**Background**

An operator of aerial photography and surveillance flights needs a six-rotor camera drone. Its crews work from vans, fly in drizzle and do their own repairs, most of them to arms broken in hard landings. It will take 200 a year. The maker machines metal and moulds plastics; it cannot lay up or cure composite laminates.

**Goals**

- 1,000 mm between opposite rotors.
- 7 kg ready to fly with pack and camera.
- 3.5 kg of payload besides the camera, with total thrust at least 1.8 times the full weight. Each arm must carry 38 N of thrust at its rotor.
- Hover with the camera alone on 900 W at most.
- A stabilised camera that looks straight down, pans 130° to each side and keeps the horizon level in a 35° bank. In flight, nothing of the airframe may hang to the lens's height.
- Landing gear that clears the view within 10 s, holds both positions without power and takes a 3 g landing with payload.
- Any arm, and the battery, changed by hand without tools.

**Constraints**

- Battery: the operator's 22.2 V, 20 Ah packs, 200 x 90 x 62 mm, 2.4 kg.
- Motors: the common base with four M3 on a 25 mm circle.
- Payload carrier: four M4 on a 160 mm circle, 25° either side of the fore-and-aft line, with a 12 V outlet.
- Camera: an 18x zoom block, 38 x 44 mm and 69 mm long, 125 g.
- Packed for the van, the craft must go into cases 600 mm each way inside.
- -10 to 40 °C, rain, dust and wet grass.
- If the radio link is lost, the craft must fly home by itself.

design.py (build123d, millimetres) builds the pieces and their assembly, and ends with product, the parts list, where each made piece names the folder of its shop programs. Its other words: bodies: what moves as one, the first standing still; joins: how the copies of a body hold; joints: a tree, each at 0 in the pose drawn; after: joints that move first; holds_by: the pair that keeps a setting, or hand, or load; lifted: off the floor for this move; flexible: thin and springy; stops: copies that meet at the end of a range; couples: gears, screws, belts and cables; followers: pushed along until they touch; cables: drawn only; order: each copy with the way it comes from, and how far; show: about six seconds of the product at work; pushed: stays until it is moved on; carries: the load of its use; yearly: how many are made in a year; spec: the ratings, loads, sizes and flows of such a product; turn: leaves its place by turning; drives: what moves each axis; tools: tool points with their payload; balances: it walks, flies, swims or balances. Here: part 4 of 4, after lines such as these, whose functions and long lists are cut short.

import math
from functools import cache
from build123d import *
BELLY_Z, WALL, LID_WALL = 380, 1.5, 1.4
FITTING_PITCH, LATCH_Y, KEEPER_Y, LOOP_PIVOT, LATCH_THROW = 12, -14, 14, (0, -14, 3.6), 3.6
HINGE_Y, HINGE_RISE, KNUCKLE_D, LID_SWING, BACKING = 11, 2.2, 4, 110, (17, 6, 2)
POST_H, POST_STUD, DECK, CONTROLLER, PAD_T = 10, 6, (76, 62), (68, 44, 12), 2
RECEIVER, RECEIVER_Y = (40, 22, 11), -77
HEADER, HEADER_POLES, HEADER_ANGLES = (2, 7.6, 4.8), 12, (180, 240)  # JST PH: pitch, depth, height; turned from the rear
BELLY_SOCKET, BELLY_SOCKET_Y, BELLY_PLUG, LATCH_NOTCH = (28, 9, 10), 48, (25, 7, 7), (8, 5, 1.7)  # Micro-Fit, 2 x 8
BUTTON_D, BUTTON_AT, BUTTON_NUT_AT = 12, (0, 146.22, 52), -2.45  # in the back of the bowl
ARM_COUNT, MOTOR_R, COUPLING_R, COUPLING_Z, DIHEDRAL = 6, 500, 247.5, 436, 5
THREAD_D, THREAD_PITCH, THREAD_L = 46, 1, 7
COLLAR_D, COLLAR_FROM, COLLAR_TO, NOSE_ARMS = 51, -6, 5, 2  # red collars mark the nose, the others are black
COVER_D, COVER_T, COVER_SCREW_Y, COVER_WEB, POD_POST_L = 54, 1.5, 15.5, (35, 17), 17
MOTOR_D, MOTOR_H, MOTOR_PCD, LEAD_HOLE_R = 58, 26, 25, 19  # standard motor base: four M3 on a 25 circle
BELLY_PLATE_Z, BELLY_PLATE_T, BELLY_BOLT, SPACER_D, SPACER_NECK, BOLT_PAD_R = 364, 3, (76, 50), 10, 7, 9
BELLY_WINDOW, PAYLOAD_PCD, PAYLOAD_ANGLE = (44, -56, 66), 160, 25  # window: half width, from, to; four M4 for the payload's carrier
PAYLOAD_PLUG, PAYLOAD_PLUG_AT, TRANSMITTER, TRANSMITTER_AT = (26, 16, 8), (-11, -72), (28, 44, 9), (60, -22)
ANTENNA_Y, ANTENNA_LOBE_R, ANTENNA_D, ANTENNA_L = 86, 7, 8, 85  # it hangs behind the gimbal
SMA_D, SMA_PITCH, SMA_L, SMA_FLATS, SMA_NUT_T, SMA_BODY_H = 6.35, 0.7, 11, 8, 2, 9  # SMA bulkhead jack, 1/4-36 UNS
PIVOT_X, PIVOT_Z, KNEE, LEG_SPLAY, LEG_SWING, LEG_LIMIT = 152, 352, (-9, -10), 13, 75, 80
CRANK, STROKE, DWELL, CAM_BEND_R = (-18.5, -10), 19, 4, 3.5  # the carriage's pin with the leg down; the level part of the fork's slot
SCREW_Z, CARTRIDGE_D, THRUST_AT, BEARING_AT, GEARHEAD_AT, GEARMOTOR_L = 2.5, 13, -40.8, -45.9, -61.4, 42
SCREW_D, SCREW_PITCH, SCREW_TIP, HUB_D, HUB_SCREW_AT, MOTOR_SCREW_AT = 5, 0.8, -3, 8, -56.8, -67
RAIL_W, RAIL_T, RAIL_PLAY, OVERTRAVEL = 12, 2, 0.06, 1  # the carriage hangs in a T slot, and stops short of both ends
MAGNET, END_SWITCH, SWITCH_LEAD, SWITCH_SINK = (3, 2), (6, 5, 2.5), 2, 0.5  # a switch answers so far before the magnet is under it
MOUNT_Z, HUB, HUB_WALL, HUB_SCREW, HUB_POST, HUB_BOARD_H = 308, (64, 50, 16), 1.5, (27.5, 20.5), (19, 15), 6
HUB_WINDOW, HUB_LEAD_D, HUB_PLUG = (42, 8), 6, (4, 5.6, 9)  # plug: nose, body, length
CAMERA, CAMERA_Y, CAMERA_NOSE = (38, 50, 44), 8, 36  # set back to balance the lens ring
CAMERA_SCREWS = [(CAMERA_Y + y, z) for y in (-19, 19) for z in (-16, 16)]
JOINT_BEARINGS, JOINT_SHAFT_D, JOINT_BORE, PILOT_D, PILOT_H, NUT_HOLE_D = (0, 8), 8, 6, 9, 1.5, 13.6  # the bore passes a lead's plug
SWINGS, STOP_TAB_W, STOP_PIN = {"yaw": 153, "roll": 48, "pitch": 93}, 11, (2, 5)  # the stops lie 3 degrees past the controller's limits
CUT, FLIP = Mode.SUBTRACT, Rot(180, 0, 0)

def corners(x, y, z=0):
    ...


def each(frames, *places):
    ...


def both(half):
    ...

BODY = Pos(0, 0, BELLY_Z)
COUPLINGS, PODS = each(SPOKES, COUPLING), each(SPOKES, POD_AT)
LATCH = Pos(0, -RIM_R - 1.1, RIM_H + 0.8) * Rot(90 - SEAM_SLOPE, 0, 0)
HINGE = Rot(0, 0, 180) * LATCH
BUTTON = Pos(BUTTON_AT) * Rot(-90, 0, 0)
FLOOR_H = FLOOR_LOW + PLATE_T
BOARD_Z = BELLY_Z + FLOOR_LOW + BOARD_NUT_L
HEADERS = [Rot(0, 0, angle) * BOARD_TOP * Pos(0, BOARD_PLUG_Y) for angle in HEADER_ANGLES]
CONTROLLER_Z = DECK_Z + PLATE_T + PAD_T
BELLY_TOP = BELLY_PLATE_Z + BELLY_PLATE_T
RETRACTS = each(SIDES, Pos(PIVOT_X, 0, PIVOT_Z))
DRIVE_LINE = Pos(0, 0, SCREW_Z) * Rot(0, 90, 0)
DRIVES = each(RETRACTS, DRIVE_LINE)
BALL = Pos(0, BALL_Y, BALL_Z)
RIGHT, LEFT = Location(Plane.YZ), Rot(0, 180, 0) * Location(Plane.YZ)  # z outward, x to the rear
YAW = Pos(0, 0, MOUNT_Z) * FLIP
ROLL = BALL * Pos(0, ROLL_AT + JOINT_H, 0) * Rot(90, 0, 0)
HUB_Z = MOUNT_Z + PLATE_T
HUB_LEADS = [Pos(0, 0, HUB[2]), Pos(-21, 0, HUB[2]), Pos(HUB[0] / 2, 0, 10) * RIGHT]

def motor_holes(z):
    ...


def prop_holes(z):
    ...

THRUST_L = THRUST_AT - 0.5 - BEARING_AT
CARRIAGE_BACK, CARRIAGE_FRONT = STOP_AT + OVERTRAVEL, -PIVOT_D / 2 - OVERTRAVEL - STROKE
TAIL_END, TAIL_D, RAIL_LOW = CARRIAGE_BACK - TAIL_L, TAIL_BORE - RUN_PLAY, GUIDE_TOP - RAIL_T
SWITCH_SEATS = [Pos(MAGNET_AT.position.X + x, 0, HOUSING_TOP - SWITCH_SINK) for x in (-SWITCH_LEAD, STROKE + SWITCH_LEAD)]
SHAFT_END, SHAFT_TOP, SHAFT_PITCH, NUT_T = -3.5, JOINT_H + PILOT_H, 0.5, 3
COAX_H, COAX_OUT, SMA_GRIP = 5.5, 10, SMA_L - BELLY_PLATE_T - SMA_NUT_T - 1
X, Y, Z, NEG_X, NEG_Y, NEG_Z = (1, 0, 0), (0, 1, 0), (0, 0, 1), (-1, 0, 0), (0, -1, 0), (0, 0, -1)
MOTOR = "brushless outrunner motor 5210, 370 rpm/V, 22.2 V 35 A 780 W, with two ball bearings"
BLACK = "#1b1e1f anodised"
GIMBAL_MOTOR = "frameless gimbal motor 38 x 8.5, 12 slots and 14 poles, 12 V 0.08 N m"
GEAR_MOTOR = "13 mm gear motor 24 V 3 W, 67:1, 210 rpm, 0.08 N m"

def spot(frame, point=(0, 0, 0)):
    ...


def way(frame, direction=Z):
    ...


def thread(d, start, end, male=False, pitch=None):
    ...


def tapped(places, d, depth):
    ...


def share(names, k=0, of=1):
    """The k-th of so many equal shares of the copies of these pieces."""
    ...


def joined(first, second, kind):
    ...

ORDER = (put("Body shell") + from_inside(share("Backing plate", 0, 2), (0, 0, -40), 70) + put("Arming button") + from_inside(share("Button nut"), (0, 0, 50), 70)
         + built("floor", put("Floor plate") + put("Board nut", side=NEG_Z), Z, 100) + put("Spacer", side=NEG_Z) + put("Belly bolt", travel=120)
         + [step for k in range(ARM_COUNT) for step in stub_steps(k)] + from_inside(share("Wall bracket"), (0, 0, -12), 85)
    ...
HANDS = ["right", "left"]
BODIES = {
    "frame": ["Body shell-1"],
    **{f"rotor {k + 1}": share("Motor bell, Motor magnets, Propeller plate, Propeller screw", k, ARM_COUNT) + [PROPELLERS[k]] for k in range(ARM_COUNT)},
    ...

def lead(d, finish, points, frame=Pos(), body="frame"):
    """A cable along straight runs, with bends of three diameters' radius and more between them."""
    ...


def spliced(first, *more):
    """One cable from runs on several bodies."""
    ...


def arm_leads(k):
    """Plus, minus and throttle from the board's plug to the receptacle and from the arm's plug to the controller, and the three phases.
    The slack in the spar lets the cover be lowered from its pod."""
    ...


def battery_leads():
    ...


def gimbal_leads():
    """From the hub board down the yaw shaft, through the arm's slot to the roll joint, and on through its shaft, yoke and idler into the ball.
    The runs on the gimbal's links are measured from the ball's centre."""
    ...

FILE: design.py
def belly_leads():
    """All that hangs on the belly frame leaves the body by the belly plug."""
    drop = lambda x, z: [(x, BELLY_SOCKET_Y, BOARD_Z - BELLY_SOCKET[2] - BELLY_PLUG[2]), (x, BELLY_SOCKET_Y, z)]
    tail, axis, above = PIVOT_X + GEARHEAD_AT - GEARMOTOR_L, PIVOT_Z + SCREW_Z, BELLY_TOP + 4
    inner, outer = (PIVOT_X + seat.position.X for seat in SWITCH_SEATS)
    end, switch = END_SWITCH[0] / 2, BELLY_PLATE_Z + 1
    (x, y), radio, hub = PAYLOAD_PLUG_AT, TRANSMITTER_AT[0] - TRANSMITTER[0] / 2, [(place * Pos(0, 0, HUB_PLUG[2] - HUB_WALL - 0.5)).position + (0, 0, HUB_Z) for place in HUB_LEADS]
    coax = [(TRANSMITTER_AT[0], TRANSMITTER_AT[1] + TRANSMITTER[1] / 2), (TRANSMITTER_AT[0], 58), (24, ANTENNA_Y), (COAX_OUT, ANTENNA_Y)]
    retracts = [cable for s in (1, -1) for cable in (
        lead(2, "black rubber", [*drop(7.5 * s, 346), (24 * s, 0, 346), (36 * s, 0, axis), (tail * s, 0, axis)]),
        lead(1.5, "black rubber", [*drop(10.5 * s, 360), (26 * s, 34, 360), (38 * s, 22, BELLY_TOP + 1), (52 * s, 1.5, BELLY_TOP + 1), (107 * s, 1.5, BELLY_TOP + 1),
                                   (113 * s, 1, switch), ((inner - end) * s, 1, switch)]),
        lead(1.2, "black rubber", [((inner + end) * s, 0, switch), ((outer - end) * s, 0, switch)]))]
    return [*retracts,
            lead(2.5, "black rubber", [*drop(1.5, 341), (0, 0, 341), hub[0]]),
            lead(2.5, "grey rubber", [*drop(-4.5, 341), (hub[1].X, 0, 341), hub[1]]),
            lead(2.5, "red rubber", [*drop(-1.5, 349), (x, -25, 349), (x, -45, above), (x, y + PAYLOAD_PLUG[1] / 2, above)]),
            lead(2, "red rubber", [*drop(4.5, 350), (14, -26, 350), (28, -36, above), (radio, -36, above)]),
            lead(2.5, "black rubber", [hub[2], hub[2] + (13, 0, 0), (36, -26, 340), (36, -26, above), (radio, -26, above)]),
            lead(1.8, "#8a5a3c plastic", [(*at, BELLY_TOP + COAX_H) for at in coax])]


def controller_leads():
    face, side, z = CONTROLLER[1] / 2, CONTROLLER[0] / 2, CONTROLLER_Z + 5
    rise = lambda header: [header * Pos(0, y, h) for y, h in ((HEADER[1] / 2, 2), (11.7, 2), (11.7, z - header.position.Z))]
    return [lead(2.5, "red rubber", [*rise(HEADERS[0]), (0, -face, z)]),
            lead(2.5, "red rubber", [*rise(HEADERS[1]), (side, -17, z)]),
            lead(2, "white rubber", [(13, RECEIVER_Y, BELLY_Z + FLOOR_H + RECEIVER[2]), (13, RECEIVER_Y, z), (13, -face, z)]),
            lead(1.8, "black rubber", [BODY * BUTTON * Pos(0, 0, -16), (0, 108, BELLY_Z + BUTTON_AT[2]), (8, 108, z), (8, face, z)]),
            spliced(lead(2.5, "black rubber", [(12, 22, 514), (30, 55, 503), (46, 88, 490)], body="lid"),
                    lead(2.5, "", [(-8, 106, 462), (-22, 106, 452), (-22, 106, z), (-12, 70, z), (-12, face, z)]))]


# Supply rails; each branch of the power board has a fuse of its own
#   22.2 V from the pack (20 Ah, 300 A at most), by the anti-spark plug (the isolator) and 8 AWG: 40 A in hover, 76 A with payload at 19.8 V, 210 A peak
#   22.2 V for the two retract bridges: 0.3 A each (2 A fuse)
#   12 V 5 A for gimbal, camera and video transmitter: 0.85 A, and 0.5 A a motor at its rated torque, 1.4 A at its peak (5 A fuse)
#   12 V 3 A for the payload outlet alone (3 A fuse)
#   5 V 3 A, twice: either feed alone carries flight controller, receiver, satellite receiver and arming button, 0.8 A in all (2 A fuses)
# Loads
#   rotors 1 to 6 (35 A peak): a 40 A controller in each pod, by 14 AWG and two XT60I plugs, whose third pin carries throttle and telemetry;
#     three 16 AWG phases and an MR60 plug (30 A a pin: 14 A rms in hover with payload, 29 at full throttle)
#   retract motors: an H bridge each on the power board, by the belly plug; the end switches (on the retracts' fuse) brake them through a gate, and tell the flight controller up or down
#   yaw, roll and pitch motors and encoders: the driver in each joint, on 12 V and CAN from the hub board, through the hollow shafts
#   camera, its inertial sensor and the tracking board: the same loom; video goes from the hub board to the transmitter, and by coax to the antenna under the belly plate
#   stop: the arming button and the radio's motor cut switch off all six throttles; loss of the link starts the return flight
SPAR_COIL = (-10, 205)
CABLES = [cable for k in range(ARM_COUNT) for cable in arm_leads(k)] + battery_leads() + controller_leads() + belly_leads() + gimbal_leads()

product = {
    "name": "Camera hexacopter, 1,000 mm",
    "yearly": 200,
    "pieces": {
        "Body shell": {"folder": "body_shell", "material": "PA6", "finish": "white paint"},
        "Floor plate": {"folder": "floor_plate", "material": "aluminium 7075-T6", "finish": "aluminium"},
        "Board nut": {"bought": "STANDOFF M3x6"},  # the hardened kind, for hard sheet
        "Arm root": {"folder": "arm_root", "material": "aluminium 6061-T6", "finish": "aluminium"},
        "Root screw": {"bought": "ISO7380 M3x8", "finish": "stainless steel"},
        "Wall bracket": {"folder": "wall_bracket", "material": "phenolic laminate", "finish": "#1d1f21 plastic"},
        "Tray": {"folder": "tray", "material": "aluminium 7075-T6", "finish": BLACK},
        "Tray screw": {"bought": "ISO7380 M3x8", "finish": "blackened steel"},
        "Socket seal": {"folder": "socket_seal", "material": "foam", "finish": "grey foam"},
        "Lid": {"folder": "lid", "material": "PC", "finish": "white paint"},
        "Lid gasket": {"folder": "lid_gasket", "material": "foam", "finish": "grey foam"},
        "Hinge leaf": {"bought": "brass butt hinge 30 x 30 with 110 degree stop", "finish": "brass", "grams": 7},
        "Hinge flap": {"bought": "brass butt hinge 30 x 30 with 110 degree stop", "finish": "brass", "grams": 6},
        "Latch": {"bought": "stainless toggle latch 28 mm with keeper", "finish": "stainless steel", "grams": 4},
        "Latch loop": {"bought": "stainless toggle latch 28 mm with keeper", "finish": "stainless steel", "grams": 1},
        "Keeper": {"bought": "keeper for a 28 mm toggle latch", "finish": "stainless steel", "grams": 2},
        "Backing plate": {"folder": "backing_plate", "material": "aluminium 5052-H32", "finish": "aluminium"},
        "Fitting screw": {"bought": "ISO7045 M2x5", "finish": "blackened steel"},
        "Lid ring": {"folder": "lid_ring", "material": "aluminium 5052-H32", "finish": "#9fb3a4 anodised"},
        "Antenna pad": {"folder": "antenna_pad", "material": "foam", "finish": "grey foam"},
        "Satellite receiver": {"bought": "satellite receiver with compass, 5 V 0.2 W, 50 x 14", "finish": "black plastic", "grams": 32},
        "Power board": {"folder": "power_board", "material": "FR4", "finish": "green"},
        "Board connector": {"bought": "JST PH side-entry header with its plug, 12 poles", "finish": "#e8e2d0 plastic", "grams": 1.2},
        "Board socket": {"bought": "XT60IPW board socket, 60 A peak with a signal pin", "finish": "#e8b400 plastic", "grams": 4},
        "Board plug": {"bought": "XT60I plug, 60 A peak with a signal pin", "finish": "#e8b400 plastic", "grams": 3.5},
        "Belly socket": {"bought": "Micro-Fit 3.0 vertical header, 16 poles, 5 A", "finish": "black plastic", "grams": 2.5},
        "Belly plug": {"bought": "Micro-Fit 3.0 latching plug, 16 poles, 5 A", "finish": "black plastic", "grams": 2.5, "material": "PA6"},
        "Board screw": {"bought": "ISO7380 M3x6", "finish": "blackened steel"},
        "Board post": {"bought": "nylon hex standoff M3 x 10, male and female", "finish": "black plastic", "grams": 0.4, "material": "PA6", "threads": [thread(3, 0, -POST_STUD, True), thread(3, POST_H, POST_H - 7)]},
        "Deck": {"folder": "deck", "material": "phenolic laminate", "finish": "#1d1f21 plastic"},
        "Deck screw": {"bought": "ISO7380 M3x8", "finish": "blackened steel"},
        "Damping pad": {"folder": "damping_pad", "material": "foam", "finish": "grey foam"},
        "Flight controller": {"bought": "flight controller with gyros, accelerometers and barometer, two 5 V feeds, 2.5 W, 14 outputs", "finish": "aluminium", "grams": 45},
        "Receiver": {"bought": "2.4 GHz 14-channel receiver with telemetry, 5 V 0.5 W", "finish": "black plastic", "grams": 15},
        "Battery socket": {"bought": "anti-spark board socket with 6 mm pins, 120 A, 250 A peak", "finish": "#e8b400 plastic", "grams": 20},
        "Arming button": {"bought": "sealed push button 12 mm with lamp, 5 V", "finish": "stainless steel", "grams": 6, "threads": [thread(BUTTON_D, 0, -11, True, 0.75)]},
        "Button nut": {"bought": "panel nut M12 x 0.75", "finish": "nickel", "grams": 1, "threads": [thread(BUTTON_D, 0, 2, False, 0.75)]},
        "Battery pad": {"folder": "battery_pad", "material": "foam", "finish": "grey foam"},
        "Battery": {"bought": "lithium polymer pack 6S 22.2 V 20 Ah 15C, with protection board and thermistor", "finish": "#2c3540 plastic", "grams": 2400},
        "Battery strap": {"bought": "hook-and-loop strap 20 x 400", "finish": "black fabric", "grams": 7, "material": "fabric", "flexible": True},
        "Battery plug": {"bought": "anti-spark plug with 6 mm pins, 120 A, 250 A peak", "finish": "#e8b400 plastic", "grams": 20},
        "Stub tube": {"bought": "roll-wrapped carbon tube 32 x 30 x 91", "finish": "#1d1f21 plastic", "grams": 14, "material": "carbon fibre"},
        "Socket": {"folder": "socket", "material": "aluminium 6061-T6", "finish": "aluminium", "threads": [thread(THREAD_D, 0, -THREAD_L, True, THREAD_PITCH)]},
        "Key pin": {"bought": "ISO2338 3x8"},
        "Stub screw": {"bought": "ISO7380 M3x5", "finish": "blackened steel"},
        "Receptacle holder": {"folder": "receptacle_holder", "material": "ABS", "finish": "black plastic"},
        "Receptacle": {"bought": "XT60I plug, 60 A peak with a signal pin", "finish": "#e8b400 plastic", "grams": 3.5},
        "Spigot": {"folder": "spigot", "material": "aluminium 6061-T6", "finish": "aluminium"},
        "Spar": {"bought": "roll-wrapped carbon tube 25 x 23 x 259", "finish": "#1d1f21 plastic", "grams": 30, "material": "carbon fibre"},
        "Black collar": {"folder": "collar", "material": "aluminium 6061-T6", "finish": BLACK, "threads": [thread(THREAD_D, COLLAR_FROM, 0, False, THREAD_PITCH)]},
        "Collar": {"folder": "collar", "material": "aluminium 6061-T6", "finish": "#a3202b anodised", "threads": [thread(THREAD_D, COLLAR_FROM, 0, False, THREAD_PITCH)]},
        "Collar ring": {"bought": "ORING 44x1.5"},
        "Coupling seal": {"bought": "ORING 27x1.5"},
        "Plug keeper": {"folder": "plug_keeper", "material": "ABS", "finish": "black plastic"},
        "Arm plug": {"bought": "XT60I socket, 60 A peak with a signal pin", "finish": "#e8b400 plastic", "grams": 3.5},
        "Arm screw": {"bought": "ISO7380 M3x5", "finish": "blackened steel"},
        "Arm": {"folder": "arm", "material": "PA6", "finish": "white paint"},
        "Motor mount": {"folder": "motor_mount", "material": "aluminium 6061-T6", "finish": "aluminium"},
        "Spar seal": {"folder": "spar_seal", "material": "rubber EPDM", "finish": "black rubber"},
        "Slide bush": {"folder": "slide_bush", "material": "aluminium 6061-T6", "finish": "aluminium"},
        "Pod post": {"bought": "aluminium hex standoff M3 x 17, male and female", "finish": "aluminium", "grams": 1.2, "material": "aluminium 6061-T6",
                     "threads": [thread(3, 0, -POST_STUD, True), thread(3, POD_POST_L, POD_POST_L - 7)]},
        "Motor base": {"bought": MOTOR, "finish": BLACK, "grams": 15, "threads": tapped(each(motor_holes(0), FLIP), 3, 3.5)},
        "Motor stator": {"bought": MOTOR, "finish": "copper", "grams": 92},
        "Motor bearing": {"bought": MOTOR, "finish": "steel", "grams": 1.5},
        "Motor bell": {"bought": MOTOR, "finish": BLACK, "grams": 38, "threads": tapped(prop_holes(MOTOR_H), 3, 6)},
        "Motor magnets": {"bought": MOTOR, "finish": "nickel", "grams": 24},
        "Motor screw": {"bought": "ISO4762 M3x6", "finish": "blackened steel"},
        "Speed controller": {"bought": "brushless speed controller 6S 40 A, sensorless, sealed, with current limit, telemetry and an MR60 socket", "finish": "#23407a plastic", "grams": 16},
        "Pod cover": {"folder": "pod_cover", "material": "aluminium 5052-H32", "finish": BLACK},
        "Motor plug": {"bought": "MR60 motor plug, three poles, 30 A, 60 A peak", "finish": "#e8b400 plastic", "grams": 3.5},
        "Cover screw": {"bought": "ISO7380 M3x10", "finish": "blackened steel"},
        "Propeller CCW": {"bought": "carbon propeller 17 x 5.8, counter-clockwise", "finish": "#2a2f2e plastic", "grams": 29},
        "Propeller CW": {"bought": "carbon propeller 17 x 5.8, clockwise", "finish": "#2a2f2e plastic", "grams": 29},
        "Propeller plate": {"folder": "prop_plate", "material": "aluminium 5052-H32", "finish": BLACK},
        "Propeller screw": {"bought": "ISO4762 M3x12", "finish": "blackened steel"},
        "Belly bolt": {"bought": "ISO4762 M4x25", "finish": "stainless steel"},
        "Spacer": {"folder": "spacer", "material": "aluminium 6061-T6", "finish": "aluminium"},
        "Belly plate": {"folder": "belly_plate", "material": "aluminium 7075-T6", "finish": BLACK},
        "Wave washer": {"bought": "DIN137 M4"},
        "Wing nut": {"bought": "DIN315 M4", "finish": "stainless steel"},
        "Cross member": {"folder": "cross_member", "material": "aluminium 7075-T6", "finish": BLACK},
        "Member screw": {"bought": "ISO7380 M3x10", "finish": "stainless steel"},
        "Cartridge screw": {"bought": "ISO7380 M3x12", "finish": "stainless steel"},
        "Housing screw": {"bought": "ISO4762 M3x8", "finish": "blackened steel"},
        "Payload plug": {"bought": "XT60 panel socket, 12 V payload supply", "finish": "#c8a818 plastic", "grams": 6},
        "Video transmitter": {"bought": "1080p video transmitter, 5.8 GHz, with an MMCX antenna socket, 12 V 4 W", "finish": BLACK, "grams": 30},
        "Antenna socket": {"bought": "angled SMA bulkhead jack on an RG178 pigtail with MMCX plug", "finish": "brass", "grams": 4, "threads": [thread(SMA_D, 0, -SMA_L, True, SMA_PITCH)]},
        "Antenna nut": {"bought": "SMA panel nut 1/4-36", "finish": "nickel", "grams": 0.4, "threads": [thread(SMA_D, 0, SMA_NUT_T, False, SMA_PITCH)]},
        "Video antenna": {"bought": "5.8 GHz sleeve dipole antenna, 2 dBi, SMA, 85 long", "finish": "black plastic", "grams": 7, "threads": [thread(SMA_D, 0, SMA_GRIP, False, SMA_PITCH)]},
        "Retract housing": {"folder": "retract_housing", "material": "aluminium 6061-T6", "finish": BLACK},
        "Gear motor": {"bought": GEAR_MOTOR, "finish": "#3a3c3e paint", "grams": 27},
        "Gear motor shaft": {"bought": GEAR_MOTOR, "finish": "steel", "grams": 1},
        "Motor set screw": {"bought": "ISO4026 M3x3"},
        "Motor sleeve": {"folder": "motor_sleeve", "material": "aluminium 6061-T6", "finish": "aluminium"},
        "Lead screw": {"folder": "lead_screw", "material": "stainless steel 303", "finish": "stainless steel", "threads": [thread(SCREW_D, SCREW_TIP, BEARING_AT - 0.5, True)]},
        "Hub set screw": {"bought": "ISO4026 M2.5x3"},
        "Screw bearing outer": {"bought": "BEARING 695"},
        "Screw bearing inner": {"bought": "BEARING 695"},
        "Thrust nut": {"folder": "thrust_nut", "material": "brass C360", "finish": "brass", "threads": [thread(SCREW_D, THRUST_L, 0)]},
        "Carriage": {"folder": "carriage", "material": "brass C360", "finish": "#2a2823 blackened brass", "threads": tapped([DRIVE_LINE * Pos(0, 0, CARRIAGE_FRONT)], SCREW_D, CARRIAGE_FRONT - TAIL_END)},
        "Carriage magnet": {"bought": "neodymium disc magnet 3 x 2", "finish": "nickel", "grams": 0.1},
        "End switch": {"bought": "potted Hall switch 6 x 5 x 2.5, 4 to 28 V, open collector", "finish": "black plastic", "grams": 0.3},
        "Leg fork": {"folder": "leg_fork", "material": "aluminium 7075-T6", "finish": BLACK},
        "Pivot bush": {"bought": "sintered bronze bush 4 x 6 x 5", "finish": "bronze", "grams": 0.6},
        "Pivot pin": {"bought": "ISO2338 4x28"},
        "Crank pin": {"bought": "hardened dowel pin ISO 8734 5 m6 x 20", "finish": "steel", "material": "bearing steel 100Cr6", "grams": 3.1},
        "Leg tube": {"folder": "leg_tube", "material": "aluminium 6061-T6", "finish": "#262b2a anodised"},
        "Leg bolt": {"bought": "ISO7380 M3x30", "finish": "blackened steel"},
        "Leg nut": {"bought": "ISO10511 M3"},
        "Tee": {"folder": "tee", "material": "PA12", "finish": "black plastic"},
        "Tee screw": {"bought": "ISO7380 M2.5x16", "finish": "blackened steel"},
        "Tee nut": {"bought": "ISO10511 M2.5", "finish": "blackened steel"},
        "Skid": {"bought": "roll-wrapped carbon tube 12 x 10 x 456", "finish": "#262b2a plastic", "grams": 24, "material": "carbon fibre"},
        "Front cap": {"folder": "skid_cap", "material": "rubber EPDM", "finish": "#d9482f rubber"},
        "Rear cap": {"folder": "skid_cap", "material": "rubber EPDM", "finish": "black rubber"},
        "Standoff": {"folder": "standoff", "material": "aluminium 6061-T6", "finish": BLACK},
        "Standoff screw": {"bought": "ISO7380 M3x8", "finish": "blackened steel"},
        "Damper disc": {"folder": "damper_disc", "material": "phenolic laminate", "finish": "#1d1f21 plastic"},
        "Disc screw": {"bought": "ISO7380 M3x8", "finish": "stainless steel"},
        "Damper": {"bought": "silicone damper ball 14 x 8 for 6 mm holes, 30 Shore A, 0.56 N/mm", "finish": "white rubber", "grams": 0.7, "material": "silicone"},
        "Damper plate": {"folder": "damper_plate", "material": "phenolic laminate", "finish": "#1d1f21 plastic"},
        "Hub case": {"folder": "hub_case", "material": "aluminium 6061-T6", "finish": "#7d8583 anodised"},
        "Hub plug": {"bought": "keyed round plug 5.6 mm with strain relief, 4 poles", "finish": "black plastic", "grams": 0.4},
        "Hub screw": {"bought": "ISO7380 M2.5x6", "finish": "blackened steel"},
        "Hub board": {"bought": "gimbal control and video board with HDMI and card slot, 12 V 1.5 W", "finish": "aluminium", "grams": 16, "threads": tapped(each(corners(*HUB_POST), FLIP), 2, 4)},
        "Hub board screw": {"bought": "ISO4762 M2x5", "finish": "blackened steel"},
        "Joint base": {"folder": "joint_base", "material": "aluminium 6061-T6", "finish": BLACK},
        "Joint bearing outer": {"bought": "BEARING 688"},
        "Joint bearing inner": {"bought": "BEARING 688"},
        "Bearing spacer": {"folder": "bearing_spacer", "material": "aluminium 6061-T6", "finish": "aluminium"},
        "Driver board": {"bought": "ring-shaped gimbal motor driver with magnetic encoder, socket and CAN, 12 V, 2 A peak", "finish": "green plastic", "grams": 2},
        "Joint stator": {"bought": GIMBAL_MOTOR, "finish": "copper", "grams": 28},
        "Joint magnets": {"bought": GIMBAL_MOTOR, "finish": "nickel", "grams": 11},
        "Encoder ring": {"bought": "multipole encoder ring magnet with index, 35 x 38 x 1", "finish": "dark grey plastic", "grams": 0.8},
        "Joint bell": {"folder": "joint_bell", "material": "aluminium 6061-T6", "finish": BLACK},
        "Joint shaft": {"folder": "joint_shaft", "material": "stainless steel 303", "finish": "stainless steel", "threads": [thread(JOINT_SHAFT_D, SHAFT_END, 0.5, True, SHAFT_PITCH)]},
        "Shaft spacer": {"folder": "shaft_spacer", "material": "aluminium 6061-T6", "finish": "aluminium"},
        "Preload nut": {"folder": "preload_nut", "material": "brass C360", "finish": "brass", "threads": [thread(JOINT_SHAFT_D, 0, -NUT_T, False, SHAFT_PITCH)]},
        "Stop pin": {"bought": "ISO2338 2x5"},
        "Joint plug": {"bought": "keyed plug, 1 mm pitch, 4 poles, 2 A", "finish": "#e8e2d0 plastic", "grams": 0.1},
        "Loom sleeve": {"bought": "silicone sleeve 7 x 9 x 3", "finish": "black rubber", "grams": 0.07, "material": "silicone"},
        "Base screw": {"bought": "ISO4762 M2x5", "finish": "blackened steel"},
        "Roll screw": {"bought": "ISO4762 M2x10", "finish": "blackened steel"},
        "Output screw": {"bought": "ISO7045 M2x8", "finish": "blackened steel"},
        "Yaw arm": {"folder": "yaw_arm", "material": "aluminium 6061-T6", "finish": BLACK},
        "Roll cover": {"folder": "roll_cover", "material": "PA12", "finish": "black plastic"},
        "Yoke": {"folder": "yoke", "material": "aluminium 6061-T6", "finish": BLACK},
        "Cheek": {"folder": "cheek", "material": "aluminium 6061-T6", "finish": BLACK},
        "Cheek screw": {"bought": "ISO4762 M2x5", "finish": "blackened steel"},
        "Cheek cap": {"folder": "cheek_cap", "material": "aluminium 5052-H32", "finish": BLACK},
        "Cap screw": {"bought": "ISO7045 M2x5", "finish": "blackened steel"},
        "Tail screw": {"bought": "ISO7380 M2.5x10", "finish": "blackened steel"},
        "Ball band": {"folder": "ball_band", "material": "PA12", "finish": "#222a29 paint"},
        "Motor shell": {"folder": "motor_shell", "material": "PA12", "finish": "#222a29 paint"},
        "Idler shell": {"folder": "idler_shell", "material": "PA12", "finish": "#222a29 paint"},
        "Ball screw": {"bought": "TAPPING 2.2x9.5", "finish": "blackened steel"},
        "Idler pin": {"folder": "idler_pin", "material": "aluminium 7075-T6", "finish": "aluminium"},
        "Idler liner": {"bought": "slit silicone sleeve 5 x 6 x 12", "finish": "black rubber", "grams": 0.13, "material": "silicone"},
        "Balance ring": {"folder": "balance_ring", "material": "brass C360", "finish": "brass"},
        "Idler bearing outer": {"bought": "BEARING 688"},
        "Idler bearing inner": {"bought": "BEARING 688"},
        "Lens ring": {"folder": "lens_ring", "material": "aluminium 6061-T6", "finish": BLACK},
        "Window": {"bought": "coated optical window 34 x 1.5", "finish": "#16211f glass", "grams": 3.4, "material": "glass"},
        "Camera": {"bought": "1080p 18x zoom camera block, 12 V 3 W", "finish": "black plastic", "grams": 125, "threads": tapped([LEFT * Pos(y, z, CAMERA[0] / 2) for y, z in CAMERA_SCREWS], 2, 4.5)},
        "Camera bracket": {"folder": "camera_bracket", "material": "aluminium 5052-H32", "finish": BLACK},
        "Camera screw": {"bought": "ISO4762 M2x5", "finish": "blackened steel"},
        "Image board": {"bought": "image board with inertial sensor, 12 V 0.5 W", "finish": "green plastic", "grams": 6},
        "Tracking board": {"bought": "video tracking board, 12 V 1 W", "finish": "green plastic", "grams": 7},
    },
    "bodies": BODIES,
    # Glue is epoxy, on sanded and primed nylon (under the floor plate, elastic polyurethane; under lid ring and spar seals, a flexible sealant); foams and the cased electronics stick by their tape
    # Screws in metal, the thrust nuts and the preload nuts go in with medium threadlocker; lead screws, rails and crank pins run in PTFE grease
    # Plugs without a latch are held by their sprung contacts and pulled by hand
    "joins": [
        *joined("Floor plate", "Body shell", "glue"), *joined("Board nut", "Floor plate", "press"), *joined("Wall bracket", "Body shell", "glue"),
        *joined("Socket seal", "Body shell", "glue"), *joined("Lid gasket", "Body shell", "glue"), *joined("Lid ring", "Lid", "glue"),
        *[[copy, "Body shell-1" if k < 2 else "Lid-1", "glue"] for k, copy in enumerate(share("Backing plate"))],
        *joined("Antenna pad", "Lid", "glue"), *joined("Satellite receiver", "Antenna pad", "glue"),
        *joined("Board connector, Board socket, Belly socket, Battery socket", "Power board", "solder"), *joined("Battery pad", "Tray", "glue"), *joined("Damping pad", "Deck", "glue"),
        *joined("Flight controller", "Damping pad", "glue"), *joined("Receiver", "Floor plate", "glue"),
        *joined("Battery strap", "Battery", "tie"), *joined("Battery strap", "Tray", "tie"),  # runs round the tray's bars and closes by hook and loop
        *joined("Battery plug", "Battery socket", "press"), *joined("Board plug", "Board socket", "press"), *joined("Belly plug", "Belly socket", "snap"),
        *joined("Receptacle", "Arm plug", "press"), *joined("Motor plug", "Speed controller", "press"), *joined("Hub plug", "Hub board", "press"), *joined("Joint plug", "Driver board", "press"),
        *joined("Stub tube", "Arm root", "glue"), *joined("Stub tube", "Socket", "glue"), *joined("Socket", "Body shell", "glue"), *joined("Key pin", "Socket", "press"),
        *joined("Spigot", "Arm", "glue"), *joined("Spar", "Spigot", "glue"), *joined("Motor mount", "Spar", "glue"), *joined("Spar seal", "Motor mount", "glue"),
        *joined("Plug keeper", "Spar", "glue"), *joined("Arm plug", "Plug keeper", "glue"), *joined("Receptacle holder", "Socket", "glue"), *joined("Receptacle", "Receptacle holder", "glue"),
        *joined("Speed controller", "Pod cover", "glue"), *joined("Payload plug", "Belly plate", "glue"), *joined("Video transmitter", "Belly plate", "glue"),
        *joined("Carriage magnet", "Carriage", "glue"), *joined("End switch", "Retract housing", "glue"),
        *joined("Screw bearing inner", "Lead screw", "press"),  # a push fit, clamped by the thrust nut
        *joined("Pivot bush", "Leg fork", "press"), *joined("Pivot pin", "Retract housing", "press"), *joined("Crank pin", "Carriage", "press"),
        *joined("Leg fork", "Leg tube", "clamp"), *joined("Tee", "Leg tube", "clamp"), *joined("Tee", "Skid", "clamp"), *joined("Front cap", "Skid", "press"), *joined("Rear cap", "Skid", "press"),
        *joined("Damper", "Damper plate", "snap"), *joined("Damper", "Damper disc", "snap"),
        *joined("Joint bearing outer", "Joint base", "press"), *joined("Joint bearing inner", "Joint shaft", "press"),  # push fits, held by the preload nut
        *joined("Idler bearing inner", "Idler pin", "press"),  # a push fit that lets the ball find its place
        *joined("Driver board", "Joint base", "glue"), *joined("Joint stator", "Joint base", "glue"), *joined("Joint magnets", "Joint bell", "glue"), *joined("Encoder ring", "Joint bell", "glue"),
        *joined("Joint shaft", "Joint bell", "press"), *joined("Idler bearing outer", "Idler shell", "glue"), *joined("Idler liner", "Idler pin", "press"),
        *joined("Stop pin", "Joint base", "press"), *joined("Balance ring", "Idler shell", "glue"), *joined("Loom sleeve", "Yaw arm, Yoke", "glue"),
        *joined("Lens ring", "Ball band", "glue"), *joined("Window", "Lens ring", "glue"), *joined("Image board", "Camera bracket", "glue"), *joined("Tracking board", "Camera", "glue"),
    ],

    "joints": [
        *[{"name": f"rotor {k + 1}", "type": "hinge", "on": "frame", "moves": f"rotor {k + 1}", "at": spot(pod), "axis": Z} for k, pod in enumerate(PODS)],
        *[joint for hand, unit, drive in zip(HANDS, RETRACTS, DRIVES) for joint in (
            {"name": f"{hand} leg", "type": "hinge", "on": "frame", "moves": f"{hand} leg", "at": spot(unit), "axis": way(unit, NEG_Y), "range": [0, LEG_LIMIT], "lifted": True},
            {"name": f"{hand} carriage", "type": "slide", "on": "frame", "moves": f"{hand} carriage", "at": spot(drive, (0, 0, CARRIAGE_BACK)), "axis": way(drive),
             "range": [-OVERTRAVEL, STROKE + OVERTRAVEL], "lifted": True},
            {"name": f"{hand} screw", "type": "hinge", "on": "frame", "moves": f"{hand} screw", "at": spot(drive, (0, 0, BEARING_AT)), "axis": way(drive)})],
        {"name": "yaw", "type": "hinge", "on": "frame", "moves": "yaw arm", "at": spot(YAW), "axis": Z, "range": both(SWINGS["yaw"])},
        {"name": "roll", "type": "hinge", "on": "yaw arm", "moves": "yoke", "at": spot(ROLL), "axis": Y, "range": both(SWINGS["roll"])},
        {"name": "pitch", "type": "hinge", "on": "yoke", "moves": "ball", "at": spot(BALL), "axis": X, "range": both(SWINGS["pitch"])},
        {"name": "latch", "type": "turn-slide", "on": "frame", "moves": "latch loop", "at": spot(BODY * LATCH, LOOP_PIVOT), "axis": way(LATCH, Y), "about": X,
         "range": {"slide": [0, LATCH_THROW], "turn": [0, 150]}, "after": {"latch.slide": LATCH_THROW},
         "holds_by": ["Latch loop-1", "Latch-1"]},  # the lever goes past centre and draws the loop under the keeper's lip
        {"name": "lid", "type": "hinge", "on": "frame", "moves": "lid", "at": spot(BODY * HINGE, (0, 0, HINGE_RISE)), "axis": NEG_X, "range": [0, LID_SWING],
         "after": {"latch.turn": 120}, "holds_by": "hand"},
    ],
    "stops": [{"joint": "lid", "at": LID_SWING, "between": ["Hinge flap-1", "Hinge leaf-1"]},
              *[{"joint": f"{hand} carriage", "at": at, "between": [f"Carriage-{k + 1}", f"{stop}-{k + 1}"]}
                for k, hand in enumerate(HANDS) for at, stop in ((-OVERTRAVEL, "Retract housing"), (STROKE + OVERTRAVEL, "Pivot pin"))],
              *[{"joint": axis, "at": at, "between": [f"Joint bell-{k + 1}", pin]} for k, axis in enumerate(SWINGS) for at, pin in zip(both(-SWINGS[axis]), share("Stop pin", k, 3))]],
    # The carriage's pin works the leg by the slot in its fork. Down, the pin lies in the slot's level part and holds the heel on the housing:
    # a 3 g landing with payload (11 N m a leg) puts 610 N on the rails and 660 MPa on the slot, and nothing along the screw
    "followers": [{"joint": f"{hand} leg", "between": [f"Leg fork-{k + 1}", f"Crank pin-{k + 1}"], "pushed": True} for k, hand in enumerate(HANDS)],
    # The motor turns the screw, which drives the carriage and locks itself; the couple is listed from the carriage's end
    "couples": [{"follows": f"{hand} screw", "drive": f"{hand} carriage", "ratio": -360 / SCREW_PITCH, "between": [f"Lead screw-{k + 1}", f"Carriage-{k + 1}"]} for k, hand in enumerate(HANDS)],
    "drives": [
        # 35 A turns the propeller at 6,560 rpm, for 38 N: twice the weight with payload
        *[{"joint": f"rotor {k + 1}", "by": share("Motor stator, Motor bell", k, ARM_COUNT), "rated": 0.6, "peak": 0.88, "speed": 39360} for k in range(ARM_COUNT)],
        # 0.08 N m on a greased M5 screw at 20% gives 125 N, or 0.9 N m at the leg, whose weight asks 0.35; the bridge's limit of 0.3 A sets the peak
        *[{"joint": f"{hand} carriage", "by": share("Gear motor, Gear motor shaft", k, 2), "rated": 125, "peak": 235, "speed": 2.8} for k, hand in enumerate(HANDS)],
        *[{"joint": name, "by": share("Joint stator, Joint magnets", k, 3), "rated": 0.08, "peak": 0.14, "speed": 145} for k, name in enumerate(("yaw", "roll", "pitch"))],
    ],
    "tools": [{"on": "Camera-1", "at": spot(BALL, (0, -CAMERA_NOSE, 0)), "payload_kg": 0}, {"on": "Belly plate-1", "at": [0, 0, BELLY_PLATE_Z], "payload_kg": 3.5}],
    "carries": [{"on": ["Belly plate-1"], "newtons": 35}],
    "balances": True,
    "cables": CABLES,
    "order": ORDER,
    "show": [
        {"move": {f"rotor {k + 1}": 720 * (-1) ** k for k in range(ARM_COUNT)}, "seconds": 1},
        {"move": {**{f"rotor {k + 1}": 2520 * (-1) ** k for k in range(ARM_COUNT)}, "right carriage": STROKE, "left carriage": STROKE, "pitch": 40}, "seconds": 2, "steady": True},
        {"move": {**{f"rotor {k + 1}": 3600 * (-1) ** k for k in range(ARM_COUNT)}, "yaw": 110, "roll": 25, "pitch": 80}, "seconds": 1.2, "steady": True},
        {"move": {**{f"rotor {k + 1}": 5040 * (-1) ** k for k in range(ARM_COUNT)}, "yaw": -110, "roll": -25, "pitch": 10}, "seconds": 1.6, "steady": True},
        {"move": {**{f"rotor {k + 1}": 6480 * (-1) ** k for k in range(ARM_COUNT)}, "right carriage": 0, "left carriage": 0, "yaw": 0, "roll": 0, "pitch": 0}, "seconds": 2},
    ],
    "spec": {"grams": 7000, "volts": 22.2, "watts": 900, "mates": [["Motor mount-1", f"PCD {MOTOR_PCD}"], ["Belly plate-1", f"PCD {PAYLOAD_PCD}"]],
             "loads": [{"on": "Motor base-1", "newtons": 38, "way": Z}]},  # one rotor's full thrust
}
